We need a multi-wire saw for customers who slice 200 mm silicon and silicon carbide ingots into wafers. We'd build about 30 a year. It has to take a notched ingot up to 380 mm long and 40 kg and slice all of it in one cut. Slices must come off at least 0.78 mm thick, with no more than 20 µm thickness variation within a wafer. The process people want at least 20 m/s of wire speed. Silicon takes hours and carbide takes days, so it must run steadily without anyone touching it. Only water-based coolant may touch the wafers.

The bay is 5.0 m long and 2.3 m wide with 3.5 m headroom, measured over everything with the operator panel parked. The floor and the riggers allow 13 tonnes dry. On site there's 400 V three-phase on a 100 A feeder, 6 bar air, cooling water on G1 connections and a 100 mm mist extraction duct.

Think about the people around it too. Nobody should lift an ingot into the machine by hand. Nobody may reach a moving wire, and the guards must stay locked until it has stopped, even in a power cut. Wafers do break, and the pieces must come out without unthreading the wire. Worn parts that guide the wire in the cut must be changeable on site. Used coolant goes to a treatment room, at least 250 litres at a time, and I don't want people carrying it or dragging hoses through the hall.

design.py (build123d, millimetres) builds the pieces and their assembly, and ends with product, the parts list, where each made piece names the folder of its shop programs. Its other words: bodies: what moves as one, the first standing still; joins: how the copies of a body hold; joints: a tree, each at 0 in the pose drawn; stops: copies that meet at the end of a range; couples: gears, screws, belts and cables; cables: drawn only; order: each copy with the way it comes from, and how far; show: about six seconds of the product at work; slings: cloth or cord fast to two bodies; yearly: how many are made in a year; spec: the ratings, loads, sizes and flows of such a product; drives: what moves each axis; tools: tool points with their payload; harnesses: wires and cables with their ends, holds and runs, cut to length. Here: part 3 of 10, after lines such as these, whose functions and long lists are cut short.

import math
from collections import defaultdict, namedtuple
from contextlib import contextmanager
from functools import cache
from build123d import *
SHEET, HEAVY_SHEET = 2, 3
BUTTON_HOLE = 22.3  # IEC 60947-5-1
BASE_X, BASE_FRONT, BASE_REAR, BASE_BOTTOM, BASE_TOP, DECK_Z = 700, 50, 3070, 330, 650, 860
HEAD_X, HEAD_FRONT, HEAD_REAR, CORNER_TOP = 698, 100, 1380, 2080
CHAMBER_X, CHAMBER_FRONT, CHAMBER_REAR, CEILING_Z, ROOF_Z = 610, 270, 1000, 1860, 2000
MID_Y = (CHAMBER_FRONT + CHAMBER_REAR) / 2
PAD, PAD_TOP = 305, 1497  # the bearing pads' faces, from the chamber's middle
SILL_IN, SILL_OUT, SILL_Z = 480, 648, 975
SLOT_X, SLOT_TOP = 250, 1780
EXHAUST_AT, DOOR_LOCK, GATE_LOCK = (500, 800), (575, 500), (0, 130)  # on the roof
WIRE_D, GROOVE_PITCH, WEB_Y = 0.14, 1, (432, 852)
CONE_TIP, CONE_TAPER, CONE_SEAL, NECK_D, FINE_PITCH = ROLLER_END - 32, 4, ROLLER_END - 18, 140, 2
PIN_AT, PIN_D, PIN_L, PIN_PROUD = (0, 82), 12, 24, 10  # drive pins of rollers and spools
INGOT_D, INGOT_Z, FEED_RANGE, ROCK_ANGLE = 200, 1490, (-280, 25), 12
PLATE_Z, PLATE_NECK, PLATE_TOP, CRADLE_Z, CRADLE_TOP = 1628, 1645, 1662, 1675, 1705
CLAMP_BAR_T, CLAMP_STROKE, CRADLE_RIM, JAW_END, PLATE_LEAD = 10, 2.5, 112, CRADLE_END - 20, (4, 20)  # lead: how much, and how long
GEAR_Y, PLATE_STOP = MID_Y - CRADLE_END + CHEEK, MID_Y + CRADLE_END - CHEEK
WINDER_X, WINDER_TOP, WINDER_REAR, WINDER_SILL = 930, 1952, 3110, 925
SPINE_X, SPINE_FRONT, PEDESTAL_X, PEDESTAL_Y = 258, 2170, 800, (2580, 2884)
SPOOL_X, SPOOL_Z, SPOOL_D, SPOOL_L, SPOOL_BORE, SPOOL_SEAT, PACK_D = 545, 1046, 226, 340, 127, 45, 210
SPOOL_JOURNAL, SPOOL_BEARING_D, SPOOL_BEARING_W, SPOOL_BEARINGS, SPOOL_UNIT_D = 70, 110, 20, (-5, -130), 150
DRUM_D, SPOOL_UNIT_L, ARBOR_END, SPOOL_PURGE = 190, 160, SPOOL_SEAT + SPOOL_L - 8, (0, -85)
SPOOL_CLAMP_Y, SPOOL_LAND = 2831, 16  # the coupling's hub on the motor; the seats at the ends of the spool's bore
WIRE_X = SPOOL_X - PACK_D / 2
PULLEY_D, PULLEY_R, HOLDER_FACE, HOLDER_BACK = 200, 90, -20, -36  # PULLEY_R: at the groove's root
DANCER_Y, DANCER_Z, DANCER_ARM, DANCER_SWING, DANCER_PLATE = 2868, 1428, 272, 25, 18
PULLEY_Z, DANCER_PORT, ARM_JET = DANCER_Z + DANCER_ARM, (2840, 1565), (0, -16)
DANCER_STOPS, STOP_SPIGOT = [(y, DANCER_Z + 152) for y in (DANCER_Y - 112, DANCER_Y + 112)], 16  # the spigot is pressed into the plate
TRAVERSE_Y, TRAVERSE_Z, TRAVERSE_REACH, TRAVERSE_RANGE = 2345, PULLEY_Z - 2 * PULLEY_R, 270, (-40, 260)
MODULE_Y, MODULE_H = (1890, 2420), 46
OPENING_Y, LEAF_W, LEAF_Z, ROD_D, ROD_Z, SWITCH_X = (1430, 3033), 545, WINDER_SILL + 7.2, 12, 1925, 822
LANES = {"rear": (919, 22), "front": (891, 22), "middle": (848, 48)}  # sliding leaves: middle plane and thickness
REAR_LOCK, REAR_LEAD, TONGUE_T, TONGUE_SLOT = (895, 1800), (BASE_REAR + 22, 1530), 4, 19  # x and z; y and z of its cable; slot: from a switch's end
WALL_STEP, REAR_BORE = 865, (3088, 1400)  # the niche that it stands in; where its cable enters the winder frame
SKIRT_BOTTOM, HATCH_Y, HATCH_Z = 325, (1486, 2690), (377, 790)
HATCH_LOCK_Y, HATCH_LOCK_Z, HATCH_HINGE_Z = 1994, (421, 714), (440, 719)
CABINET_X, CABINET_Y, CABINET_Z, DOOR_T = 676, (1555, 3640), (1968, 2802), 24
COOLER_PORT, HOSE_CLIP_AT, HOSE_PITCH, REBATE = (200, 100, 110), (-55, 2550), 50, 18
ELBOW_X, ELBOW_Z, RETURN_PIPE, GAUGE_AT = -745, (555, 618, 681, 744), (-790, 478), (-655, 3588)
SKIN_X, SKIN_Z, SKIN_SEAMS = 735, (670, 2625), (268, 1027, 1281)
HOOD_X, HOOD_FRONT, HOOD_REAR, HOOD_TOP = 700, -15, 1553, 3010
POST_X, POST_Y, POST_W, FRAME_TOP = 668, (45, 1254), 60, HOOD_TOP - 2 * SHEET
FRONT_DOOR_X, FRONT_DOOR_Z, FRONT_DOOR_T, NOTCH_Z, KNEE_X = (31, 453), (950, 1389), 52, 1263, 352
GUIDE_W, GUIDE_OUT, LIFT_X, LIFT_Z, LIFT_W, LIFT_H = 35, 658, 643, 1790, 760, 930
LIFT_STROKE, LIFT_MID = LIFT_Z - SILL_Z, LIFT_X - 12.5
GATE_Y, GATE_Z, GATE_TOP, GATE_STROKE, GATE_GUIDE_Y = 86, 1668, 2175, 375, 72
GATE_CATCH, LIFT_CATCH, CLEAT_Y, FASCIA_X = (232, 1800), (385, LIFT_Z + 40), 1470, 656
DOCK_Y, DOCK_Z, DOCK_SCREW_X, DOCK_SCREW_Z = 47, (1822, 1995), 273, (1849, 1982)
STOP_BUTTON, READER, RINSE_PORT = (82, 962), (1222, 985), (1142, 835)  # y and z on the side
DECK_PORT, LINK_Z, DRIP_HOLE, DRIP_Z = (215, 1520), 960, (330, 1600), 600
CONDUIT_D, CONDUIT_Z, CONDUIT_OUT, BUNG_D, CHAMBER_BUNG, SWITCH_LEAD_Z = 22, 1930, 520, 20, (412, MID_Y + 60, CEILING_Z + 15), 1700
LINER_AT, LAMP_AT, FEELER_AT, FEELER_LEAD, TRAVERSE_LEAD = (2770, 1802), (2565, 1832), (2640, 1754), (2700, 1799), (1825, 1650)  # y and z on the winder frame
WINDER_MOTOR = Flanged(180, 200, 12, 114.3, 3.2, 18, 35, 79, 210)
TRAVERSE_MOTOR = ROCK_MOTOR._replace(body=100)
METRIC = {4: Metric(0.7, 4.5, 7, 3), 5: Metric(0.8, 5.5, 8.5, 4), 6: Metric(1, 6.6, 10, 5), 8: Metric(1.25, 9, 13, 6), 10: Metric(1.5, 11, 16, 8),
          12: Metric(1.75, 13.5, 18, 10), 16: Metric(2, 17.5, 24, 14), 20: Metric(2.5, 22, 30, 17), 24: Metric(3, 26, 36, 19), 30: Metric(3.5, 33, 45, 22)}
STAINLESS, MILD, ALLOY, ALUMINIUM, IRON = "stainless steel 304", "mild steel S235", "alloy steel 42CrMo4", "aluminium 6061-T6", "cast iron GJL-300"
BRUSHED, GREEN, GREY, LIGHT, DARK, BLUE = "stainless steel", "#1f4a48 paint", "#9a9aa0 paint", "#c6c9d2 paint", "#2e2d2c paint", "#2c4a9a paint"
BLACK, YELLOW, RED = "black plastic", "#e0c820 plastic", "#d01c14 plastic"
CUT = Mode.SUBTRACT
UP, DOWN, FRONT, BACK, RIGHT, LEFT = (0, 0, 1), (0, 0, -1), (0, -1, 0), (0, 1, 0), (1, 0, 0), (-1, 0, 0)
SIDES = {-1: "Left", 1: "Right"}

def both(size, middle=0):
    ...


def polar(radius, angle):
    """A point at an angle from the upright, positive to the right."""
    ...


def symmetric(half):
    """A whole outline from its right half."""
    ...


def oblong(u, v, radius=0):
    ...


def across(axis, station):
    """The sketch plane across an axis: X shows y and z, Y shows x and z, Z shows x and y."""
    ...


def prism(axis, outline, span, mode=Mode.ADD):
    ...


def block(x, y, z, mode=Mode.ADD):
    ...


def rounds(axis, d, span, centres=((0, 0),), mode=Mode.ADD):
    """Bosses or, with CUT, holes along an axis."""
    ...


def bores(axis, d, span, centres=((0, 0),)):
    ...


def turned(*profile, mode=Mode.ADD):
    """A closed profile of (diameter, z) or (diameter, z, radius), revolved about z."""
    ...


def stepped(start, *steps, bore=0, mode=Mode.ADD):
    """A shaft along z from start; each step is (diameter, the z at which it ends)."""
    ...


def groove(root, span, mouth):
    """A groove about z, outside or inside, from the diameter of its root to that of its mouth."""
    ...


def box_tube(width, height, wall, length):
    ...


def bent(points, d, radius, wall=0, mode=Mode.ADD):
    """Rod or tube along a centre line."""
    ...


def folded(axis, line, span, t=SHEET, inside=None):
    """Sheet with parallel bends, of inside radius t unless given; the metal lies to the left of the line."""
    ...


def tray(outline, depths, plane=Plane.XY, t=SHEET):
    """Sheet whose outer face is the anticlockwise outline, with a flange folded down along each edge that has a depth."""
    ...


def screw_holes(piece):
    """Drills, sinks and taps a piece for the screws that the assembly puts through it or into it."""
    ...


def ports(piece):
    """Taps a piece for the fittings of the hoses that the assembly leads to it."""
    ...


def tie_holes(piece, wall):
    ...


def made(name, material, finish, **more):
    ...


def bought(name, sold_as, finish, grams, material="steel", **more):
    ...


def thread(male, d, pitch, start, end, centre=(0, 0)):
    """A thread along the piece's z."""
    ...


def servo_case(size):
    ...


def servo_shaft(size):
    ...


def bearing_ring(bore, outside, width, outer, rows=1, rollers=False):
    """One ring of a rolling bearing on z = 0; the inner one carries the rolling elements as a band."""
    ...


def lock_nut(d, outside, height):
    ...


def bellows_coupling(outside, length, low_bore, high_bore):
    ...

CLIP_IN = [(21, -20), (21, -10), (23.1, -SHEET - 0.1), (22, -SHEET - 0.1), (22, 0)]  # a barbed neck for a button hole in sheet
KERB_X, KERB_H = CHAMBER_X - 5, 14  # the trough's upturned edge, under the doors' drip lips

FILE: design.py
PLATE_FRONT, LOADER_HOLES, LOADER_DEPTH = WEB_Y[0] - 10, [(x, PLATE_NECK) for x in both(25)], 24  # M12 for the loading aid's draw bar


@made("Mounting plate", "stainless steel 420", "ground steel")
def make_mounting_plate():
    with BuildPart() as part:
        block(both(45), (PLATE_FRONT, WEB_Y[1]), (PLATE_Z, PLATE_NECK))
        prism("Z", symmetric([(60, PLATE_FRONT), (60, WEB_Y[1]), (60 - PLATE_LEAD[0], PLATE_STOP)]), (PLATE_NECK, PLATE_TOP))  # its tapered nose finds the jaws
        bores("Y", 12, (PLATE_FRONT, PLATE_FRONT + LOADER_DEPTH), LOADER_HOLES)
    return part.part


@bought("Ingot beam", "sacrificial beam, filled epoxy, 70 x 420, 38 thick", "#d8d4c4 plastic", 1900, "cast epoxy")
def make_ingot_beam():
    # At full feed and full rock it keeps the jaws 9 above the web.
    with BuildPart() as part:
        block(both(35), WEB_Y, (INGOT_Z + 80, PLATE_Z))
        bores("Y", INGOT_D, WEB_Y, [(0, INGOT_Z)])
    return part.part


@bought("Ingot", "workpiece: silicon ingot 200 x 420, ground and notched", "#4a5058 paint", 30700, "crystal silicon")
def make_ingot():
    # Wafer 200: diameter 200, notch of 90 degrees, 1.0 deep.
    with BuildPart() as part:
        rounds("Z", INGOT_D, (0, WEB_Y[1] - WEB_Y[0]))
        prism("Z", [(INGOT_D / 2 - 1, 0), (INGOT_D / 2 + 1, -2), (INGOT_D / 2 + 1, 2)], (0, WEB_Y[1] - WEB_Y[0]), CUT)
    return part.part


# ---------------------------------------------------------------- wire handling
WINDER_SERVO, TRAVERSE_SERVO = "AC servo motor 180 flange, 6.3 kW, 3000 rpm, plain shaft", "AC servo motor 60 flange, 0.4 kW, 3000 rpm, plain shaft"
SPOOL_BEARING, PULLEY_BEARING = "angular contact bearing 7014, 70 x 110 x 20, 15 deg, P4", "double row ball bearing 3202 2RS, 15 x 35 x 16"
MODULE = "ball screw linear module 86, lead 10, stroke 300, clamp hub"
TRAVERSE_ARM = math.hypot(TRAVERSE_REACH, TRAVERSE_REACH)
SENSOR_L, RIM_SEAT, HANGER_T, HANGER_FOOT = 40, 166, 10, 75


def pulley_boss():
    rounds("Z", 20, (HOLDER_FACE, -8))


def pulley_hanger(outline):
    """A plate that hangs from the chamber's ceiling by its folded foot; the pulley's axis is z."""
    top, face, span = CEILING_Z - PULLEY_Z, -8 - SENSOR_L, (outline[0][0], outline[-1][0])
    prism("Z", [*outline, (span[1], top - HANGER_FOOT), (span[0], top - HANGER_FOOT)], (face - HANGER_T, face))
    folded("X", [(top, face - HANGER_FOOT), (top, face), (top - HANGER_FOOT, face)], span, HANGER_T, 1.5 * HANGER_T)


@made("Spool housing", IRON, GREY)
def make_spool_housing():
    with BuildPart() as part:
        front, rear = SPOOL_BEARINGS
        prism("Z", oblong(both(135), both(135), 3), (0, 15))
        turned((0, rear), (SPOOL_UNIT_D - 0.04, rear, -2), (SPOOL_UNIT_D - 0.04, 0), (200, 0), (200, 22, -1), (0, 22))
        stepped(rear, (SPOOL_BEARING_D, rear + SPOOL_BEARING_W), (98, front), (SPOOL_BEARING_D, 17), (181, 22), mode=CUT)
        chamfer(part.edges().filter_by(GeomType.CIRCLE).filter_by(lambda edge: abs(2 * edge.radius - SPOOL_BEARING_D) < 0.01).sort_by(Axis.Z)[::3], 1)
        bores("Z", 5, (0, 17), [SPOOL_PURGE])  # air for the stepped gap behind the spindle's flange
        screw_holes("Spool housing")
    return part.part


@made("Spool spindle", ALLOY, "ground steel", threads=[thread(True, SPOOL_JOURNAL, FINE_PITCH, SPOOL_BEARINGS[1] - 3, -150)])
def make_spool_spindle():
    with BuildPart() as part:
        nut, shoulder, arbor, lands = SPOOL_BEARINGS[1], SPOOL_BEARINGS[0] + SPOOL_BEARING_W, SPOOL_BORE - 0.15, (SPOOL_SEAT + 40, ARBOR_END - 40)
        turned((0, -205), (WINDER_MOTOR.shaft, -205, -1), (WINDER_MOTOR.shaft, -150, 3), (SPOOL_JOURNAL, -150, -1.5), (SPOOL_JOURNAL, nut), (SPOOL_JOURNAL + 0.02, nut),
               (SPOOL_JOURNAL + 0.02, shoulder), (82, shoulder), (82, 18), (180, 18), (180, 23), (196, 23, -0.5), (196, SPOOL_SEAT, -1), (arbor, SPOOL_SEAT, 1),
               (arbor, lands[0]), (90, lands[0] + 45, 10), (90, lands[1] - 45, 10), (arbor, lands[1]), (arbor, ARBOR_END, -3), (0, ARBOR_END))
        groove(SPOOL_JOURNAL - 3, (nut - 3, nut + 2), SPOOL_JOURNAL + 1)  # the thread runs out
        groove(SPOOL_JOURNAL - 1, (shoulder - 3, shoulder), SPOOL_JOURNAL + 1)  # the wheel runs out
        bores("Z", PIN_D - 0.02, (SPOOL_SEAT + PIN_PROUD - PIN_L, SPOOL_SEAT), [PIN_AT])
        screw_holes("Spool spindle")
    return part.part


@made("Spool", ALLOY, "bright steel")
def make_spool():
    with BuildPart() as part:
        half = [(SPOOL_BORE + 1, SPOOL_LAND + 4), (SPOOL_BORE, SPOOL_LAND), (SPOOL_BORE, 0, -2), (SPOOL_D, 0, -10), (SPOOL_D, 20), (DRUM_D, 20)]
        turned(*half, *[(d, SPOOL_L - z, *corner) for d, z, *corner in reversed(half)])
        bores("Z", PIN_D + 0.5, (0, PIN_PROUD + 1), [PIN_AT])
    return part.part


@bought("Wire pack", "diamond wire 0.14 mm, 95 km", "bright steel", 11500)
def make_wire_pack():
    with BuildPart() as part:
        stepped(20, (PACK_D, SPOOL_L - 20), bore=DRUM_D)
    return part.part


SPANNER_HOLES = [polar(72, 70), polar(72, 250)]


@made("Spool cap", STAINLESS, BRUSHED)
def make_spool_cap():
    with BuildPart() as part:
        turned((0, -6), (SPOOL_BORE - 0.3, -6, -0.5), (SPOOL_BORE - 0.3, 0), (196, 0), (196, 2), (190, 12), (176, 14), (176, 30), (170, 33), (0, 33))
        bores("Z", 6, (23, 33), SPANNER_HOLES)
        screw_holes("Spool cap")
    return part.part


@bought("Spool bearing outer ring", SPOOL_BEARING, "ground steel", 270)
def make_spool_bearing_outer_ring():
    with BuildPart() as part:
        bearing_ring(SPOOL_JOURNAL, SPOOL_BEARING_D, SPOOL_BEARING_W, True)
    return part.part


@bought("Spool bearing inner ring", SPOOL_BEARING, "ground steel", 330)
def make_spool_bearing_inner_ring():
    with BuildPart() as part:
        bearing_ring(SPOOL_JOURNAL, SPOOL_BEARING_D, SPOOL_BEARING_W, False)
    return part.part


@bought("Spool lock nut", "precision lock nut M70 x 2, 92 x 18, radial screws", "blackened steel", 350, threads=[thread(False, 70, 2, 0, 18)])
def make_spool_lock_nut():
    with BuildPart() as part:
        lock_nut(70, 92, 18)
    return part.part


@bought("Spool coupling", "bellows coupling 150 N m, 81 x 95, bore 35, clamp hubs", "aluminium", 1600)
def make_spool_coupling():
    with BuildPart() as part:
        bellows_coupling(81, 95, WINDER_MOTOR.shaft, WINDER_MOTOR.shaft)
    return part.part


@bought("Spool motor case", WINDER_SERVO, "black paint", 15660)
def make_spool_motor_case():
    with BuildPart() as part:
        servo_case(WINDER_MOTOR)
        screw_holes("Spool motor case")
    return part.part


@bought("Spool motor shaft", WINDER_SERVO, "steel", 2340)
def make_spool_motor_shaft():
    with BuildPart() as part:
        servo_shaft(WINDER_MOTOR)
    return part.part


@bought("Dancer motor case", "AC servo motor 180 flange, 4.4 kW, 1500 rpm, keyed", "black paint", 15660)
def make_dancer_motor_case():
    with BuildPart() as part:
        servo_case(WINDER_MOTOR)
        screw_holes("Dancer motor case")
    return part.part


@bought("Dancer motor shaft", "AC servo motor 180 flange, 4.4 kW, 1500 rpm, keyed", "steel", 2340)
def make_dancer_motor_shaft():
    with BuildPart() as part:
        servo_shaft(WINDER_MOTOR)
        block(both(5), (0, 20.5), (24, 70))  # key
        screw_holes("Dancer motor shaft")
    return part.part


@made("Pulley wheel", ALUMINIUM, "aluminium")
def make_pulley_wheel():
    with BuildPart() as part:
        turned((34.98, -8, -0.5), (48, -8), (52, -2, 3), (152, -2, 3), (156, -9), (RIM_SEAT, -9), (RIM_SEAT, 9), (156, 9), (152, 2, 3), (96, 2, 3), (48, 14), (30, 14), (30, 8), (34.98, 8))
    return part.part


@made("Pulley rim", "cast polyurethane", "#7a5a30 plastic")
def make_pulley_rim():
    with BuildPart() as part:
        turned((RIM_SEAT, -10), (PULLEY_D, -10), (PULLEY_D, -7), (2 * PULLEY_R - 1, 0), (PULLEY_D, 7), (PULLEY_D, 10), (RIM_SEAT, 10))
    return part.part


BUSH_RELIEF, BUSH_SEAT = (14.2, (6, 8)), 14


@made("Pulley bush", STAINLESS, BRUSHED)
def make_pulley_bush():
    # Its cap shields the bearing and keeps the wheel captive.
    with BuildPart() as part:
        turned((0, -7.8), (14.98, -7.8, -0.5), (14.98, 8), (21, 8), (21, 14.5), (38, 14.5), (38, 22, -2), (0, 22))
        groove(*BUSH_RELIEF, 16)
        screw_holes("Pulley bush")
    return part.part


@bought("Pulley bearing outer ring", PULLEY_BEARING, "ground steel", 35)
def make_pulley_bearing_outer_ring():
    with BuildPart() as part:
        bearing_ring(15, 35, 16, True, 2)
    return part.part


@bought("Pulley bearing inner ring", PULLEY_BEARING, "ground steel", 30)
def make_pulley_bearing_inner_ring():
    with BuildPart() as part:
        bearing_ring(15, 35, 16, False, 2)
    return part.part


@made("Right dancer plate", ALUMINIUM, GREY)
def make_right_dancer_plate():
    with BuildPart() as part:
        prism("X", oblong((2492, 3058), (1270, 1634), 3), (SPINE_X, SPINE_X + DANCER_PLATE))
        bores("X", WINDER_MOTOR.spigot, (SPINE_X, SPINE_X + 4), [(DANCER_Y, DANCER_Z)])
        rounds("X", 100, (SPINE_X + DANCER_PLATE, SPINE_X + 20), [(DANCER_Y, DANCER_Z)])
        bores("X", 59, (SPINE_X, SPINE_X + 20), [(DANCER_Y, DANCER_Z)])
        bores("X", 5 - METRIC[5].pitch, (SPINE_X, SPINE_X + DANCER_PLATE), [DANCER_PORT])
        bores("X", STOP_SPIGOT, (SPINE_X, SPINE_X + DANCER_PLATE), DANCER_STOPS)
        screw_holes("Right dancer plate")
        ports("Right dancer plate")
    return part.part


@made("Left dancer plate", ALUMINIUM, GREY)
def make_left_dancer_plate():
    with BuildPart() as part:
        add(make_right_dancer_plate())
        mirror(about=Plane.YZ, mode=Mode.REPLACE)
    return part.part


HUB_MOUTH, HUB_END, HUB_KEYWAY = 12, WIRE_X + HOLDER_BACK - SPINE_X, (oblong(both(5), (0, 22.2), 1.6), 75)  # DIN 6885, 10 x 8, with round corners beyond the key


@made("Dancer hub", STAINLESS, BRUSHED)
def make_dancer_hub():
    with BuildPart() as part:
        bore = WINDER_MOTOR.shaft + 0.02
        turned((bore, HUB_MOUTH, -1), (58, HUB_MOUTH, -0.5), (58, 84), (32, 92, 2), (32, HUB_END + 6, -0.5), (0, HUB_END + 6), (0, WINDER_MOTOR.shaft_l), (bore, WINDER_MOTOR.shaft_l))
        prism("Z", HUB_KEYWAY[0], (HUB_MOUTH, HUB_KEYWAY[1]), CUT)
        for s in SIDES:  # flats that drive the arm
            block((s * 11.98, s * 16), both(16), (HUB_END, HUB_END + 6), CUT)
        screw_holes("Dancer hub")
    return part.part


@made("Dancer arm", ALUMINIUM, "aluminium")
def make_dancer_arm():
    with BuildPart() as part:
        prism("Z", symmetric([(22, -DANCER_ARM - 30, 3), (22, 22, 20)]), (HOLDER_BACK, HOLDER_FACE))
        pulley_boss()
        prism("Z", oblong(both(12), both(20, -DANCER_ARM), 4), (HOLDER_BACK, HOLDER_BACK + 6.5), CUT)
        bores("Z", 5 - METRIC[5].pitch, (HOLDER_BACK, HOLDER_FACE), [ARM_JET])  # blows grit off the pulley's bearing
        screw_holes("Dancer arm")
        ports("Dancer arm")
    return part.part


@made("Dancer stop", STAINLESS, BRUSHED)
def make_dancer_stop():
    with BuildPart() as part:
        spigot = STOP_SPIGOT + 0.05
        turned((0, 1 - DANCER_PLATE), (spigot, 1 - DANCER_PLATE, -1), (spigot, 0), (38, 0), (38, 6, -1), (20, 6, 2), (20, 70, -1), (16, 70), (16, 152, -2), (0, 152))
    return part.part


@bought("Traverse module body", MODULE, "black paint", 5200)
def make_traverse_module_body():
    # The motor's flange lies on z = 0, the screw runs along +z, the seat faces -y.
    with BuildPart() as part:
        length = MODULE_Y[1] - MODULE_Y[0]
        block(both(43), (-32, 4), (0, length))
        block(both(32), both(32), (0, 60))
        block(both(27), (-22, 4), (95, length - 35), CUT)
        stepped(0, (TRAVERSE_MOTOR.spigot, 4), (30.2, 55), (15.2, length - 10), mode=CUT)
        screw_holes("Traverse module body")
    return part.part


@bought("Traverse module carriage", MODULE, "ground steel", 900)
def make_traverse_module_carriage():
    with BuildPart() as part:
        block(both(26.9), (-21.9, MODULE_H - 32), both(50))
        bores("Z", 15.2, both(50))
        screw_holes("Traverse module carriage")
    return part.part


@bought("Traverse module screw", MODULE, "bright steel", 800)
def make_traverse_module_screw():
    with BuildPart() as part:
        stepped(6, (30, 54.8), (15, MODULE_Y[1] - MODULE_Y[0] - 10.2))
        bores("Z", TRAVERSE_MOTOR.shaft, (6, 32))
    return part.part


@bought("Traverse motor case", TRAVERSE_SERVO, "black paint", 1131)
def make_traverse_motor_case():
    with BuildPart() as part:
        servo_case(TRAVERSE_MOTOR)
        screw_holes("Traverse motor case")
    return part.part


@bought("Traverse motor shaft", TRAVERSE_SERVO, "steel", 169)
def make_traverse_motor_shaft():
    with BuildPart() as part:
        servo_shaft(TRAVERSE_MOTOR)
    return part.part


@made("Traverse post", ALUMINIUM, "aluminium")
def make_traverse_post():
    with BuildPart() as part:
        prism("Z", oblong(both(26), both(26), 4), (0, WIRE_X + HOLDER_BACK - SPINE_X - MODULE_H))
        screw_holes("Traverse post")
    return part.part


@made("Traverse arm", ALUMINIUM, "aluminium")
def make_traverse_arm():
    with BuildPart() as part:
        prism("Z", symmetric([(25, -25, 15), (62, 90, 20), (62, 260, 20), (36, TRAVERSE_ARM + 36, 15)]), (HOLDER_BACK, HOLDER_FACE))
        prism("Z", oblong(both(18), (110, 280), 15), (HOLDER_BACK, HOLDER_FACE), CUT)
        pulley_boss()
        screw_holes("Traverse arm")
    return part.part


@bought("Force sensor", "radial force sensor 100 N, flange 70, 2 mV/V, IP67, M8 socket", BRUSHED, 600, STAINLESS)
def make_force_sensor():
    with BuildPart() as part:
        stepped(-8 - SENSOR_L, (70, -SENSOR_L), (40, -16), (20, -8))
        screw_holes("Force sensor")
    return part.part


@made("Inlet hanger", "aluminium 5052-H32", DARK)
def make_inlet_hanger():
    with BuildPart() as part:
        pulley_hanger([(-45, -45, 20), (45, -45, 20)])
        screw_holes("Inlet hanger")
    return part.part


@made("Outlet hanger", "aluminium 5052-H32", DARK)
def make_outlet_hanger():
    # Long enough to take the pulley at the end of any web.
    with BuildPart() as part:
        pulley_hanger([(-490, -145, 5), (-365, -145, 5), (-365, -45, 10), (45, -45, 20)])
        bores("Z", 96, (-80, 0), [(-428, -52)])
        screw_holes("Outlet hanger")
    return part.part


@made("Winder liner", STAINLESS, BRUSHED)
def make_winder_liner():
    with BuildPart() as part:
        prism("Z", oblong(both(330), both(148), 3), (0, SHEET))
        leads = [LAMP_AT, FEELER_LEAD, *[(FEELER_AT[0] + 12, z) for z in both(45, FEELER_AT[1])]]  # and room round the feeler's screws, on either side
        bores("Z", 12, (0, SHEET), [(s * (y - LINER_AT[0]), z - LINER_AT[1]) for y, z in leads for s in SIDES])
        screw_holes("Winder liner")
    return part.part


@made("Wire feeler", STAINLESS, BRUSHED)
def make_wire_feeler():
    # A comb that a broken wire whips against.
    with BuildPart() as part:
        folded("Y", [(-20, 0), (0, 0), (0, 26)], both(58))
        for k in range(-2, 3):
            block(both(3), both(4, 22 * k), (14, 26), CUT)
        screw_holes("Wire feeler")
    return part.part


@bought("Winder lamp", "LED machine lamp 250 mm, 24 V 8 W", "black paint", 400, "aluminium")
def make_winder_lamp():
    with BuildPart() as part:
        prism("X", symmetric([(14, 0), (14, 45, 10)]), both(105))
        block(both(125), both(14), (0, 4))
        screw_holes("Winder lamp")
    return part.part


# ---------------------------------------------------------------- winder housings
HATCH_MID = sum(HATCH_Y) / 2


@made("Right skirt", MILD, GREEN)
def make_right_skirt():
    with BuildPart() as part:
        folded("Z", [(BASE_X, HEAD_REAR + 45), (BASE_X, HEAD_REAR), (WINDER_X, HEAD_REAR), (WINDER_X, BASE_REAR), (BASE_X, BASE_REAR), (BASE_X, BASE_REAR - 45)], (SKIRT_BOTTOM, DECK_Z), HEAVY_SHEET)
        block(both(5, WINDER_X), HATCH_Y, (SKIRT_BOTTOM, HATCH_Z[1]), CUT)
        screw_holes("Right skirt")
    return part.part


@made("Left skirt", MILD, GREEN)
def make_left_skirt():
    with BuildPart() as part:
        add(make_right_skirt())
        mirror(about=Plane.YZ, mode=Mode.REPLACE)
        bores("Y", 39, both(5, BASE_REAR), [RETURN_PIPE])
    return part.part


@made("Skirt floor", MILD, GREEN)
def make_skirt_floor():
    # Its turned-up edge is the sill under the doors; z points outward.
    with BuildPart() as part:
        folded("X", [(HATCH_Z[0] - SKIRT_BOTTOM, 0), (-3, 0), (-3, BASE_X - WINDER_X + 1)], both((HATCH_Y[1] - HATCH_Y[0]) / 2), HEAVY_SHEET)
    return part.part


@made("Skirt mullion", MILD, GREEN)
def make_skirt_mullion():
    with BuildPart() as part:
        folded("Y", [(56, -30), (56, 0), (-56, 0)], both((DECK_Z - SKIRT_BOTTOM) / 2))
    return part.part

OVER_REBATE = DOOR_T - SHEET - 0.2  # the flange of a locked door that lies over its neighbour's lip


def rebated_door(free, hinged, height):
    """The keyless leaf of a pair: a lip on its free edge lies behind the locked leaf"""
    tray(oblong((free + 2 * SHEET, hinged), both(height / 2)), (DOOR_T, DOOR_T, DOOR_T, 0))
    folded("Y", [(free + 10, 0), (free, 0), (free, SHEET - DOOR_T), (free - REBATE, SHEET - DOOR_T)], both(height / 2 - 2 * SHEET))


@made("Right base door", MILD, GREEN)
def make_right_base_door():
    with BuildPart() as part:
        tray(oblong((HATCH_Y[0] + 3, HATCH_MID - 1.5), (HATCH_Z[0] + 3, HATCH_Z[1] - 4)), (DOOR_T, OVER_REBATE, DOOR_T, DOOR_T), across("X", WINDER_X))
        bores("X", BUTTON_HOLE, both(3, WINDER_X), [(HATCH_LOCK_Y, z) for z in HATCH_LOCK_Z])
    return part.part


@made("Left base door", MILD, GREEN)
def make_left_base_door():
    with BuildPart() as part:
        add(make_right_base_door())
        mirror(about=Plane.YZ, mode=Mode.REPLACE)
    return part.part


@made("Plain base door", MILD, GREEN)
def make_plain_base_door():
    with BuildPart() as part:
        rebated_door(HATCH_MID + 3 - HATCH_Y[1], -1.5, HATCH_Z[1] - HATCH_Z[0] - 7)
    return part.part


@made("Right drip tray", STAINLESS, BRUSHED)
def make_right_drip_tray():
    with BuildPart() as part:
        folded("Y", [(SPINE_X + 2, DECK_Z), (WINDER_X, DECK_Z), (WINDER_X, WINDER_SILL)], (OPENING_Y[0] + 1, OPENING_Y[1] - 1))
        block((SPINE_X + 2, 860), (HEAD_REAR + 4, WINDER_REAR - 5), (DECK_Z, DECK_Z + SHEET))
        block((SPINE_X, PEDESTAL_X + 2), (PEDESTAL_Y[0] - 2, PEDESTAL_Y[1] + 2), (DECK_Z, DECK_Z + SHEET), CUT)
        bores("Z", 16, (DECK_Z, DECK_Z + SHEET), [DRIP_HOLE])  # drains to the trolley
        screw_holes("Right drip tray")
    return part.part


@made("Left drip tray", STAINLESS, BRUSHED)
def make_left_drip_tray():
    with BuildPart() as part:
        add(make_right_drip_tray())
        mirror(about=Plane.YZ, mode=Mode.REPLACE)
    return part.part


@made("Winder sill", STAINLESS, BRUSHED)
def make_winder_sill():
    with BuildPart() as part:
        folded("Y", [(WINDER_X - SHEET, WINDER_SILL), (812, WINDER_SILL), (812, WINDER_SILL - 22)], both((OPENING_Y[1] - OPENING_Y[0]) / 2 - 1), HEAVY_SHEET)
        screw_holes("Winder sill")
    return part.part


@made("Door track", "UHMW-PE", BLACK)
def make_door_track():
    with BuildPart() as part:
        length = both((OPENING_Y[1] - OPENING_Y[0]) / 2 - 1)
        block((818, WINDER_X - 4), length, (0, 13))
        for x, depth in LANES.values():
            block(both(depth / 2 + 0.3, x), length, (7, 13), CUT)
        screw_holes("Door track")
    return part.part


@made("Right winder post", STAINLESS, BRUSHED)
def make_right_winder_post():
    with BuildPart() as part:
        folded("Z", [(640, HEAD_REAR), (WINDER_X, HEAD_REAR), (WINDER_X, OPENING_Y[0])], (DECK_Z, WINDER_TOP))
        bores("Y", 14, both(3, HEAD_REAR), [(914, 881), (914, 911)])
        block(both(14, SWITCH_X), both(3, HEAD_REAR), both(5, ROD_Z), CUT)  # for the guard switch's tongue
        bores("Y", BUNG_D, both(4, HEAD_REAR), [(SWITCH_X, SWITCH_LEAD_Z)])  # for its cable
        screw_holes("Right winder post")
    return part.part


@made("Left winder post", STAINLESS, BRUSHED)
def make_left_winder_post():
    with BuildPart() as part:
        add(make_right_winder_post())
        mirror(about=Plane.YZ, mode=Mode.REPLACE)
    return part.part


@made("Switch nut plate", STAINLESS, BRUSHED)
def make_switch_nut_plate():
    # Takes the guard switch's screws behind the post
    with BuildPart() as part:
        prism("Z", oblong((780, SWITCH_X + 30), (1672, 1910), 3), both(3))
        bores("Z", BUNG_D, both(3), [(SWITCH_X, SWITCH_LEAD_Z)])
        screw_holes("Switch nut plate")
    return part.part


@made("Right winder wall", STAINLESS, BRUSHED)
def make_right_winder_wall():
    with BuildPart() as part:
        folded("Z", [(WINDER_X, OPENING_Y[1]), (WINDER_X, BASE_REAR), (WALL_STEP, BASE_REAR), (WALL_STEP, WINDER_REAR), (190, WINDER_REAR)], (DECK_Z, WINDER_TOP))
        block(both(14, REAR_LOCK[0]), both(3, BASE_REAR), both(5, REAR_LOCK[1]), CUT)  # for the rear tongue and its switch's cable
        bores("X", BUNG_D, both(3, WALL_STEP), [REAR_LEAD])
        screw_holes("Right winder wall")
    return part.part


@made("Left winder wall", STAINLESS, BRUSHED)
def make_left_winder_wall():
    with BuildPart() as part:
        add(make_right_winder_wall())
        mirror(about=Plane.YZ, mode=Mode.REPLACE)
    return part.part


@made("Right winder roof", STAINLESS, BRUSHED)
def make_right_winder_roof():
    with BuildPart() as part:
        prism("Z", [(SPINE_X + 2, HEAD_REAR), (WINDER_X, HEAD_REAR, 4), (WINDER_X, BASE_REAR, 4), (865, BASE_REAR), (865, WINDER_REAR, 4), (SPINE_X + 2, WINDER_REAR)], (WINDER_TOP, WINDER_TOP + SHEET))
    return part.part


@made("Left winder roof", STAINLESS, BRUSHED)
def make_left_winder_roof():
    with BuildPart() as part:
        add(make_right_winder_roof())
        mirror(about=Plane.YZ, mode=Mode.REPLACE)
    return part.part


@made("Panel cleat", STAINLESS, BRUSHED)
def make_panel_cleat():
    with BuildPart() as part:
        block(both(80), (0, 42), (-5, 0))
        screw_holes("Panel cleat")
    return part.part


@made("Rod plate", STAINLESS, BRUSHED)
def make_rod_plate():
    with BuildPart() as part:
        prism("Z", oblong((765, WINDER_X - 2), (1822, WINDER_TOP)), both(3))
        bores("Z", ROD_D, both(3), [(x, ROD_Z) for x, _ in LANES.values()])
        prism("Z", oblong(both(14, SWITCH_X), both(5, ROD_Z), 2), both(3), CUT)
    return part.part


@made("Door beam", STAINLESS, BRUSHED)
def make_door_beam():
    with BuildPart() as part:
        box_tube(50, 50, 2, OPENING_Y[1] - OPENING_Y[0])
    return part.part


@made("Door rod", STAINLESS, "bright steel")
def make_door_rod():
    with BuildPart() as part:
        rounds("Z", ROD_D, (-6, OPENING_Y[1] - OPENING_Y[0] + 6))
    return part.part


@bought("Rod collar", "clamp collar 12 x 22 x 10", BRUSHED, 20, STAINLESS)
def make_rod_collar():
    with BuildPart() as part:
        stepped(0, (22, 10), bore=12)
    return part.part


@made("Sliding leaf", STAINLESS, BRUSHED)
def make_sliding_leaf():
    with BuildPart() as part:
        tray(oblong(both(LEAF_W / 2), (LEAF_Z, WINDER_TOP - 2)), 22, Plane.XY.offset(11))
        bores("X", 13, both(LEAF_W / 2), [(ROD_Z, 0)])
        block(both(LEAF_W / 2), both(TONGUE_T / 2 + 0.1, REAR_LOCK[1]), (-11, 5), CUT)  # takes the rear tongue
    return part.part


@made("Middle leaf", STAINLESS, BRUSHED)
def make_middle_leaf():
    with BuildPart() as part:
        tray(oblong(both(LEAF_W / 2), (LEAF_Z, ROD_Z - 21)), 48, Plane.XY.offset(24))
    return part.part


DRIVER_W, DRIVER_T = 25, 16


@made("Leaf driver", STAINLESS, BRUSHED)
def make_leaf_driver():
    # Stands from the middle leaf into the front leaf, whose flanges take it along both ways and hold it shut
    with BuildPart() as part:
        block(both(DRIVER_W / 2), both(DRIVER_T / 2), both(100))
    return part.part


@made("Rear tongue", STAINLESS, BRUSHED)
def make_rear_tongue():
    # Passes the rear leaf's edge, y = 0, and the wall, into a guard switch of its own
    with BuildPart() as part:
        (inner, outer), (low, high), tip = both(11, LANES["rear"][0]), both(11, REAR_LOCK[0]), BASE_REAR - OPENING_Y[1] + 24
        prism("Z", [(inner, -60), (outer - SHEET, -60), (outer - SHEET, -5), (outer - 6.2, -5), (outer - 6.2, 16), (high, 30), (high, tip, -2), (low, tip, -2), (low, 22), (inner - 5, 2), (inner - 5, -30)],
              both(TONGUE_T / 2))
        prism("Z", oblong(both(6, REAR_LOCK[0]), (tip - 14, tip - 5), 1), both(TONGUE_T), CUT)
    return part.part


@made("Leaf outrigger", STAINLESS, BRUSHED)
def make_leaf_outrigger():
    with BuildPart() as part:
        box_tube(40, 25, 2, 330)
    return part.part


@made("Door hanger", STAINLESS, BRUSHED)
def make_door_hanger():
    with BuildPart() as part:
        prism("Z", [(-9, -21), (9, -21), (9, 12, 3), (-9, 12, 3)], both(15))
        bores("Z", 14, both(15))
    return part.part


@bought("Door bush", "plastic plain bush 12 x 14 x 25", "#d8d4c4 plastic", 2, "acetal (POM)")
def make_door_bush():
    with BuildPart() as part:
        stepped(-12.5, (14.02, 12.5), bore=12.1)
    return part.part


@bought("Leaf handle", "bar handle 32 x 355, two flat feet 55", BRUSHED, 600, STAINLESS)
def make_leaf_handle():
    with BuildPart() as part:
        rounds("Y", 32, both(177), [(0, 66)])
        block(both(10), both(100), (0, 4))
        for y in both(76):
            block(both(2), both(15, y), (0, 60))
    return part.part


@bought("Edge handle", "bar handle 32 x 355, two flat straps 110", BRUSHED, 650, STAINLESS)
def make_edge_handle():
    with BuildPart() as part:
        rounds("Y", 32, both(177), [(99, 2)])
        for y in both(76):
            block((-9, 95), both(15, y), (0, 4))
    return part.part


TONGUE_ARM = (ROD_Z + 14, WINDER_TOP - 2 - SHEET)  # welded into the leaf's top corner


@made("Right switch tongue", STAINLESS, BRUSHED)
def make_right_switch_tongue():
    # Reaches from the front leaf's edge, y = 0, over the rod and into the guard switch
    with BuildPart() as part:
        blade, root = both(11, SWITCH_X), (SHEET, SHEET + 36)
        prism("Z", [(blade[0], -76, -2), (blade[1], -76, -2), (blade[1], root[1]), (blade[0], root[1])], both(TONGUE_T / 2, ROD_Z))
        block(blade, root, (ROD_Z, TONGUE_ARM[0]))
        block((blade[0], LANES["front"][0] + 6), root, TONGUE_ARM)
        prism("Z", oblong(both(6, SWITCH_X), (-71, -62), 2.5), both(TONGUE_T, ROD_Z), CUT)
    return part.part


@made("Left switch tongue", STAINLESS, BRUSHED)
def make_left_switch_tongue():
    with BuildPart() as part:
        add(make_right_switch_tongue())
        mirror(about=Plane.YZ, mode=Mode.REPLACE)
    return part.part


@made("Right switch bracket", STAINLESS, BRUSHED)
def make_right_switch_bracket():
    with BuildPart() as part:
        folded("Z", [(854, HEAD_REAR - 50), (854, HEAD_REAR), (771, HEAD_REAR)], (1662, WINDER_TOP), HEAVY_SHEET)
        block(both(14, SWITCH_X), both(4, HEAD_REAR), both(5, ROD_Z), CUT)
        bores("Y", BUNG_D, both(4, HEAD_REAR), [(SWITCH_X, SWITCH_LEAD_Z)])  # for its cable
        screw_holes("Right switch bracket")
    return part.part


@made("Left switch bracket", STAINLESS, BRUSHED)
def make_left_switch_bracket():
    with BuildPart() as part:
        add(make_right_switch_bracket())
        mirror(about=Plane.YZ, mode=Mode.REPLACE)
    return part.part


# ---------------------------------------------------------------- loading front
GATE_GROOVE, GATE_RELIEF = 12.3, 4
GATE_EDGE = [(66, GATE_Z), (SLOT_X + 12, GATE_Z + 112)]


def gate_guide():
    prism("X", [(GATE_GUIDE_Y, 1400), (HEAD_FRONT, 1400), (HEAD_FRONT, SKIN_Z[1]), (GATE_GUIDE_Y - 10, SKIN_Z[1]), (GATE_GUIDE_Y - 10, 2232), (GATE_GUIDE_Y, 2232)], (SLOT_X, SLOT_X + 40))
    block((SLOT_X, SLOT_X + GATE_GROOVE), (GATE_Y - 0.2, GATE_Y + HEAVY_SHEET + 0.2), (1400, GATE_TOP), CUT)
    with BuildSketch(across("X", SLOT_X)) as relief:  # a cross slot leaves the groove a flat end for the gate to stop on
        with Locations((GATE_Y + HEAVY_SHEET / 2, GATE_TOP - HEAVY_SHEET / 2)):
            SlotCenterToCenter(GATE_RELIEF, HEAVY_SHEET)
    extrude(relief.sketch, GATE_GROOVE, dir=RIGHT, mode=CUT)


@made("Right gate guide", ALUMINIUM, "aluminium")
def make_right_gate_guide():
    with BuildPart() as part:
        gate_guide()
        screw_holes("Right gate guide")
    return part.part


@made("Left gate guide", ALUMINIUM, "aluminium")
def make_left_gate_guide():
    with BuildPart() as part:
        gate_guide()
        mirror(about=Plane.YZ, mode=Mode.REPLACE)
        screw_holes("Left gate guide")
    return part.part


@made("Gate", STAINLESS, BRUSHED)
def make_gate():
    with BuildPart() as part:
        prism("Y", symmetric([*GATE_EDGE, (SLOT_X + 12, GATE_TOP)]), (GATE_Y, GATE_Y + HEAVY_SHEET))
        bores("Y", 8.2, both(5, GATE_Y), [GATE_CATCH])
        screw_holes("Gate")
    return part.part


@made("Gate rib", STAINLESS, BRUSHED)
def make_gate_rib():
    with BuildPart() as part:
        folded("X", [(-11, 12), (-11, 0), (11, 0), (11, 12)], both(205), 1.5)
    return part.part


@bought("Gate handle", "bow handle 10 x 110, tapped M5", "chrome", 90)
def make_gate_handle():
    with BuildPart() as part:
        bent([(-55, 0, 0), (-55, 0, 30), (55, 0, 30), (55, 0, 0)], 10, 12)
        screw_holes("Gate handle")
    return part.part


def lock_hook(foot, arm, blade, shut):
    """Rises from a guard's top edge over the frame's roof, and points down into a switch; shut: the z of that edge when it does."""
    tip, (near, far), e = ROOF_Z + 16 - shut, arm, math.copysign(11, blade - arm[0])
    prism("Z", [*foot, (far, tip + 70, 8), (blade + e, tip + 70, 8), (blade + e, tip, -2), (blade - e, tip, -2), (blade - e, tip + 32, 4), (near, tip + 32, 4)], both(TONGUE_T / 2))
    prism("Z", oblong(both(6, blade), (tip + 5, tip + 14), 1), both(TONGUE_T), CUT)


SEAT_Z, GATE_EYE = GATE_Z - GATE_STROKE, (GATE_Y + HEAVY_SHEET / 2, 276)


@made("Gate tongue", STAINLESS, BRUSHED)
def make_gate_tongue():
    # Straddles the gate, locks it, and takes the balancer's rope
    with BuildPart() as part:
        arm = (HEAD_FRONT - 2, GATE_GUIDE_Y + 2)
        lock_hook([(y, -40) for y in arm], arm, GATE_LOCK[1], GATE_TOP - GATE_STROKE)
        block(both(HEAVY_SHEET / 2 + 0.1, GATE_EYE[0]), (-40, 0), both(TONGUE_T), CUT)
        bores("Z", 8, both(TONGUE_T), [GATE_EYE])
    return part.part


@made("Gate seat", ALUMINIUM, "aluminium")
def make_gate_seat():
    with BuildPart() as part:
        z = SEAT_Z
        prism("Y", symmetric([(73, z - 26), (SLOT_X, z + 75), (SLOT_X, z + 105), (66, z)]), (GATE_GUIDE_Y, HEAD_FRONT))
        screw_holes("Gate seat")
    return part.part


@made("Slot panel", STAINLESS, BRUSHED)
def make_slot_panel():
    with BuildPart() as part:
        folded("X", [(GATE_GUIDE_Y - 12, SKIN_Z[1] + 3), (GATE_GUIDE_Y - 12, 2227), (GATE_GUIDE_Y - 2, 2209), (GATE_GUIDE_Y - 2, DOCK_Z[1] + 1)], both(SLOT_X + 40))
        screw_holes("Slot panel")
    return part.part


@made("Dock plate", ALUMINIUM, DARK)
def make_dock_plate():
    with BuildPart() as part:
        block(both(SLOT_X + 40), (DOCK_Y, GATE_GUIDE_Y), DOCK_Z)
        prism("Y", symmetric([(112, DOCK_Z[1] - 5), (112, DOCK_Z[1]), (102, DOCK_Z[1], 6), (102, 2150, 6)]), (DOCK_Y + 14, DOCK_Y + 22))
        screw_holes("Dock plate")
    return part.part


@made("Dock fork", "aluminium 7075-T6", "aluminium")
def make_dock_fork():
    # The loading aid hooks in here.
    with BuildPart() as part:
        half = [(64, 1823, 6), (70, 1866, 8), (112, 1876, 4), (112, 2009, 8), (96, 2009, 4), (82, 1975), (82, 1890, 6), (54, 1876, 6), (48, 1846, 5), (24, 1846), (20, 1838, 5)]
        prism("Y", symmetric(half), (DOCK_Y - 38, DOCK_Y))
        screw_holes("Dock fork")
    return part.part


@made("Dock cheek", ALUMINIUM, DARK)
def make_dock_cheek():
    with BuildPart() as part:
        prism("Z", [(52, 1876), (118, 1876, 3), (118, 1985, 3), (78, 1985), (52, 1943)], both(14))
        screw_holes("Dock cheek")
    return part.part


@made("Right front door", STAINLESS, BRUSHED)
def make_right_front_door():
    with BuildPart() as part:
        (inner, outer), (low, high) = FRONT_DOOR_X, FRONT_DOOR_Z
        tray([(inner, low), (outer, low), (outer, high), (SLOT_X + 2, high), (inner, NOTCH_Z)], FRONT_DOOR_T, across("Y", 0))
    return part.part


@made("Left front door", STAINLESS, BRUSHED)
def make_left_front_door():
    with BuildPart() as part:
        add(make_right_front_door())
        mirror(about=Plane.YZ, mode=Mode.REPLACE)
    return part.part


@bought("Door magnet", "magnetic door stop 20 x 98, stud M8", BRUSHED, 180, threads=[thread(True, 8, 1.25, 0, -14)])
def make_door_magnet():
    with BuildPart() as part:
        stepped(-14, (8, 0), (16, 85), (24, HEAD_FRONT - SHEET))
    return part.part


@made("Right knee panel", STAINLESS, BRUSHED)
def make_right_knee_panel():
    with BuildPart() as part:
        folded("Z", [(78, 60), (78, 0), (KNEE_X - 4, 0), (KNEE_X - 4, HEAD_FRONT - SHEET), (KNEE_X + 34, HEAD_FRONT - SHEET)], (826, FRONT_DOOR_Z[0] - 5))
        bores("Y", 8, (0, SHEET), [(329, 874)])
        screw_holes("Right knee panel")
    return part.part


@made("Left knee panel", STAINLESS, BRUSHED)
def make_left_knee_panel():
    with BuildPart() as part:
        add(make_right_knee_panel())
        mirror(about=Plane.YZ, mode=Mode.REPLACE)
    return part.part


# ---------------------------------------------------------------- chamber sides
GUIDE_MID, GUIDE_FLOOR = (SILL_Z + LIFT_Z + LIFT_H) / 2 + 10, CHAMBER_REAR + GUIDE_W - MID_Y - LIFT_W / 2 - 0.3


@made("Lift guide", "UHMW-PE", "#b4b4b8 plastic")
def make_lift_guide():
    # Its back lies on z = 0, its length runs along y; it fits either way up.
    with BuildPart() as part:
        length = both(GUIDE_MID - SILL_Z)
        block((CHAMBER_X, GUIDE_OUT), length, (0, GUIDE_W))
        block((LIFT_X - 25.3, LIFT_X + 0.3), length, (GUIDE_FLOOR, GUIDE_W), CUT)
        screw_holes("Lift guide")
    return part.part


@made("Lift stop", ALUMINIUM, "aluminium")
def make_lift_stop():
    with BuildPart() as part:
        prism("Z", oblong(both(12), both(10), 2), (0, 14))
        screw_holes("Lift stop")
    return part.part


@made("Right lifting door", STAINLESS, BRUSHED)
def make_right_lifting_door():
    with BuildPart() as part:
        tray(oblong(both(LIFT_W / 2, MID_Y), (LIFT_Z, LIFT_Z + LIFT_H)), 25, across("X", LIFT_X))
        prism("X", oblong(both(335, MID_Y), (LIFT_Z + 62, LIFT_Z + LIFT_H - 110), 20), both(3, LIFT_X), CUT)
        bores("X", 8.2, both(3, LIFT_X), [(LIFT_CATCH[0], LIFT_CATCH[1] + rise) for rise in (0, LIFT_STROKE)])
        screw_holes("Right lifting door")
    return part.part


@made("Left lifting door", STAINLESS, BRUSHED)
def make_left_lifting_door():
    with BuildPart() as part:
        add(make_right_lifting_door())
        mirror(about=Plane.YZ, mode=Mode.REPLACE)
    return part.part


@made("Door tongue", STAINLESS, BRUSHED)
def make_door_tongue():
    # Locks the shut lifting door
    with BuildPart() as part:
        near, far = LIFT_X - 25, LIFT_X + 14
        lock_hook([(near, 0), (LIFT_X, 0), (LIFT_X, -60), (far, -60, 5)], (near, far), DOOR_LOCK[0], SILL_Z + LIFT_H)
    return part.part


@made("Drip lip", STAINLESS, BRUSHED)
def make_drip_lip():
    # Leads what runs down the lifting door over the trough's edge; it is drilled for either side
    with BuildPart() as part:
        folded("Y", [(KERB_X - 18, LIFT_Z + KERB_H), (LIFT_X - SHEET, LIFT_Z + 24), (LIFT_X - SHEET, LIFT_Z + 47)], both(PAD - 2))
        for y in both(MID_Y - LIFT_CATCH[0]):  # for the index plunger
            block(both(5, LIFT_X), both(6, y), both(8, LIFT_CATCH[1] + 2), CUT)
        screw_holes("Drip lip")
    return part.part


@made("Door pane", "PC", "#64686c plastic")
def make_door_pane():
    with BuildPart() as part:
        prism("Z", oblong(both(355), both(393), 10), (-8, 0))
    return part.part


@bought("Lift handle", "tube handle 36 x 460 on two cranked brackets, tapped M6", "aluminium", 900, "aluminium")
def make_lift_handle():
    with BuildPart() as part:
        rounds("X", 36, both(228), [(0, 50)])
        for s in SIDES:
            prism("X", [(-12, 0), (80, 0), (80, 26), (22, 26, 6), (22, 72, 20), (-22, 72, 20), (-22, 36)], (s * 222, s * 234))
        screw_holes("Lift handle")
    return part.part


@made("Catch plate", STAINLESS, BRUSHED)
def make_catch_plate():
    with BuildPart() as part:
        prism("Z", oblong((-145, 18), both(25), 4), both(4))
        bores("Z", 16, both(4))
        screw_holes("Catch plate")
    return part.part


@made("Gate catch plate", STAINLESS, BRUSHED)
def make_gate_catch_plate():
    with BuildPart() as part:
        prism("Z", oblong((-15, 56), both(18), 4), both(4))
        bores("Z", 16, both(4))
        screw_holes("Gate catch plate")
    return part.part


@bought("Balancer", "spring balancer 6 to 12 kg, rope 1.5 m", "black paint", 3200)
def make_balancer():
    # Set to a lifting door's 11.5 kg, or the gate's 6.4 kg
    with BuildPart() as part:
        rounds("X", 150, (-48, 20), [(0, -85)])
        block(both(20), both(95), (-6, 0))
        block(both(20), both(25), (-20, 0))
        screw_holes("Balancer")
    return part.part


@made("Right apron", STAINLESS, BRUSHED)
def make_right_apron():
    with BuildPart() as part:
        prism("X", oblong((258, SKIN_SEAMS[1] - 7), (SKIN_Z[0] - 4, SILL_Z), 2), (SILL_OUT, SILL_OUT + SHEET))
        screw_holes("Right apron")
    return part.part


@made("Left apron", STAINLESS, BRUSHED)
def make_left_apron():
    with BuildPart() as part:
        add(make_right_apron())
        mirror(about=Plane.YZ, mode=Mode.REPLACE)
    return part.part


@made("Right corner panel", STAINLESS, BRUSHED)
def make_right_corner_panel():
    with BuildPart() as part:
        folded("Z", [(SLOT_X, 34), (SLOT_X, 0), (SKIN_X, 0), (SKIN_X, SKIN_SEAMS[0]), (SKIN_X - 60, SKIN_SEAMS[0])], SKIN_Z)
        block((0, FRONT_DOOR_X[1] + 4), (0, 40), (FRONT_DOOR_Z[0] - 5, FRONT_DOOR_Z[1] + 5), CUT)
        block((0, KNEE_X), (0, 40), (SKIN_Z[0], FRONT_DOOR_Z[0]), CUT)
        block((0, SKIN_X), both(2 * SHEET, SKIN_SEAMS[0]), (2460, SKIN_Z[1]), CUT)  # clears the cladding rail
        bores("Y", 9, (0, SHEET), [*[(DOCK_SCREW_X, z) for z in (1424, *DOCK_SCREW_Z)], (KNEE_X + 18, 886), (KNEE_X + 18, 700)])  # for the key
        bores("X", BUTTON_HOLE, both(3, SKIN_X), [STOP_BUTTON])
        screw_holes("Right corner panel")
    return part.part


@made("Left corner panel", STAINLESS, BRUSHED)
def make_left_corner_panel():
    with BuildPart() as part:
        add(make_right_corner_panel())
        mirror(about=Plane.YZ, mode=Mode.REPLACE)
    return part.part


@made("Right side panel", STAINLESS, BRUSHED)
def make_right_side_panel():
    with BuildPart() as part:
        folded("Z", [(GUIDE_OUT + 2, SKIN_SEAMS[1]), (SKIN_X, SKIN_SEAMS[1]), (SKIN_X, SKIN_SEAMS[2]), (HOOD_X + 1, SKIN_SEAMS[2])], SKIN_Z)
        block((0, SKIN_X), both(2 * SHEET, SKIN_SEAMS[1]), (2460, SKIN_Z[1]), CUT)  # clears the cladding rail
        bores("X", BUTTON_HOLE, both(3, SKIN_X), [READER, RINSE_PORT])
        screw_holes("Right side panel")
    return part.part


@made("Left side panel", STAINLESS, BRUSHED)
def make_left_side_panel():
    with BuildPart() as part:
        add(make_right_side_panel())
        mirror(about=Plane.YZ, mode=Mode.REPLACE)
    return part.part


@made("Upper panel", STAINLESS, BRUSHED)
def make_upper_panel():
    with BuildPart() as part:
        folded("X", [(SKIN_Z[1], 0), (1891, 0), (1891, -20)], both((SKIN_SEAMS[1] - SKIN_SEAMS[0]) / 2 - 4))
        screw_holes("Upper panel")
    return part.part


@bought("Door button", "door release touch button 60 x 60, clip-in, 24 V", BLACK, 80, "PA6")
def make_door_button():
    with BuildPart() as part:
        prism("Z", oblong(both(32), both(31), 7), (0, 12))
        turned((0, -20), *CLIP_IN, (0, 0))
    return part.part


@bought("Rinse port", "self-closing rinse socket with plate 64 x 82, clip-in, sealed plug-in stem 12", "white plastic", 30, "acetal (POM)")
def make_rinse_port():
    with BuildPart() as part:
        prism("Z", oblong(both(32), both(42), 7), (0, 2))
        turned((0, -52), (11.9, -52, -1), (11.9, -20), *CLIP_IN, (22, 4), (0, 4))
        bores("Z", 14, (-16, 4))
    return part.part


# ---------------------------------------------------------------- hood


@made("Hood foot", MILD, GREY)
def make_hood_foot():
    with BuildPart() as part:
        prism("Z", oblong(both(POST_W / 2), (-35, 160), 3), (0, 8))
        screw_holes("Hood foot")
    return part.part


@made("Hood post", MILD, GREY)
def make_hood_post():
    with BuildPart() as part:
        box_tube(POST_W, POST_W, 3, FRAME_TOP - CORNER_TOP - 8)
        screw_holes("Hood post")
    return part.part


@made("Hood side rail", MILD, GREY)
def make_hood_side_rail():
    with BuildPart() as part:
        box_tube(POST_W, 40, 3, POST_Y[1] - POST_Y[0] - POST_W)
        screw_holes("Hood side rail")
    return part.part


@made("Hood rear rail", MILD, GREY)
def make_hood_rear_rail():
    with BuildPart() as part:
        box_tube(POST_W, 40, 3, HOOD_REAR - SHEET - POST_Y[1] - POST_W / 2)
        screw_holes("Hood rear rail")
    return part.part


@made("Hood cross rail", MILD, GREY)
def make_hood_cross_rail():
    with BuildPart() as part:
        box_tube(POST_W, 40, 3, 2 * POST_X - POST_W)
        tie_holes("Hood cross rail", 3)
        screw_holes("Hood cross rail")
    return part.part


@made("Pivot plate", MILD, GREY)
def make_pivot_plate():
    with BuildPart() as part:
        block(both(100), both(80), (-12, 0))
        bores("Z", 50, (-12, 0))
        screw_holes("Pivot plate")
    return part.part


@made("Exhaust pipe", STAINLESS, BRUSHED)
def make_exhaust_pipe():
    # Leads the chamber's mist to the plant's duct
    with BuildPart() as part:
        stepped(ROOF_Z, (104, FRAME_TOP + SHEET), bore=100)
    return part.part


@made("Exhaust flange", STAINLESS, BRUSHED)
def make_exhaust_flange():
    with BuildPart() as part:
        stepped(ROOF_Z, (150, ROOF_Z + 5), bore=104.2)
        screw_holes("Exhaust flange")
    return part.part


@made("Fascia boss", MILD, GREY)
def make_fascia_boss():
    with BuildPart() as part:
        rounds("Z", 16, (0, POST_Y[0] - POST_W / 2 - HOOD_FRONT - SHEET))
        screw_holes("Fascia boss")
    return part.part


@made("Right cladding rail", MILD, GREY)
def make_right_cladding_rail():
    with BuildPart() as part:
        folded("Y", [(HEAD_X, 2465), (SKIN_X - SHEET, 2465), (SKIN_X - SHEET, SKIN_Z[1]), (HEAD_X, SKIN_Z[1])], (13, SKIN_SEAMS[2] - 4), HEAVY_SHEET)
        screw_holes("Right cladding rail")
    return part.part


@made("Left cladding rail", MILD, GREY)
def make_left_cladding_rail():
    with BuildPart() as part:
        add(make_right_cladding_rail())
        mirror(about=Plane.YZ, mode=Mode.REPLACE)
    return part.part


@made("Right hood panel", STAINLESS, BRUSHED)
def make_right_hood_panel():
    with BuildPart() as part:
        folded("Y", [(HOOD_X, SKIN_Z[1] + 2), (HOOD_X, HOOD_TOP), (HOOD_X - 25, HOOD_TOP)], (17, SKIN_SEAMS[2]))
        screw_holes("Right hood panel")
    return part.part


@made("Left hood panel", STAINLESS, BRUSHED)
def make_left_hood_panel():
    with BuildPart() as part:
        add(make_right_hood_panel())
        mirror(about=Plane.YZ, mode=Mode.REPLACE)
    return part.part


@made("Right tall panel", STAINLESS, BRUSHED)
def make_right_tall_panel():
    with BuildPart() as part:
        folded("Y", [(HOOD_X, SKIN_Z[0]), (HOOD_X, HOOD_TOP), (HOOD_X - 25, HOOD_TOP)], (SKIN_SEAMS[2] + 5, HOOD_REAR))
        block(both(5, HOOD_X), (HEAD_REAR - 1, HOOD_REAR), (SKIN_Z[0], WINDER_TOP + 4), CUT)
        screw_holes("Right tall panel")
    return part.part
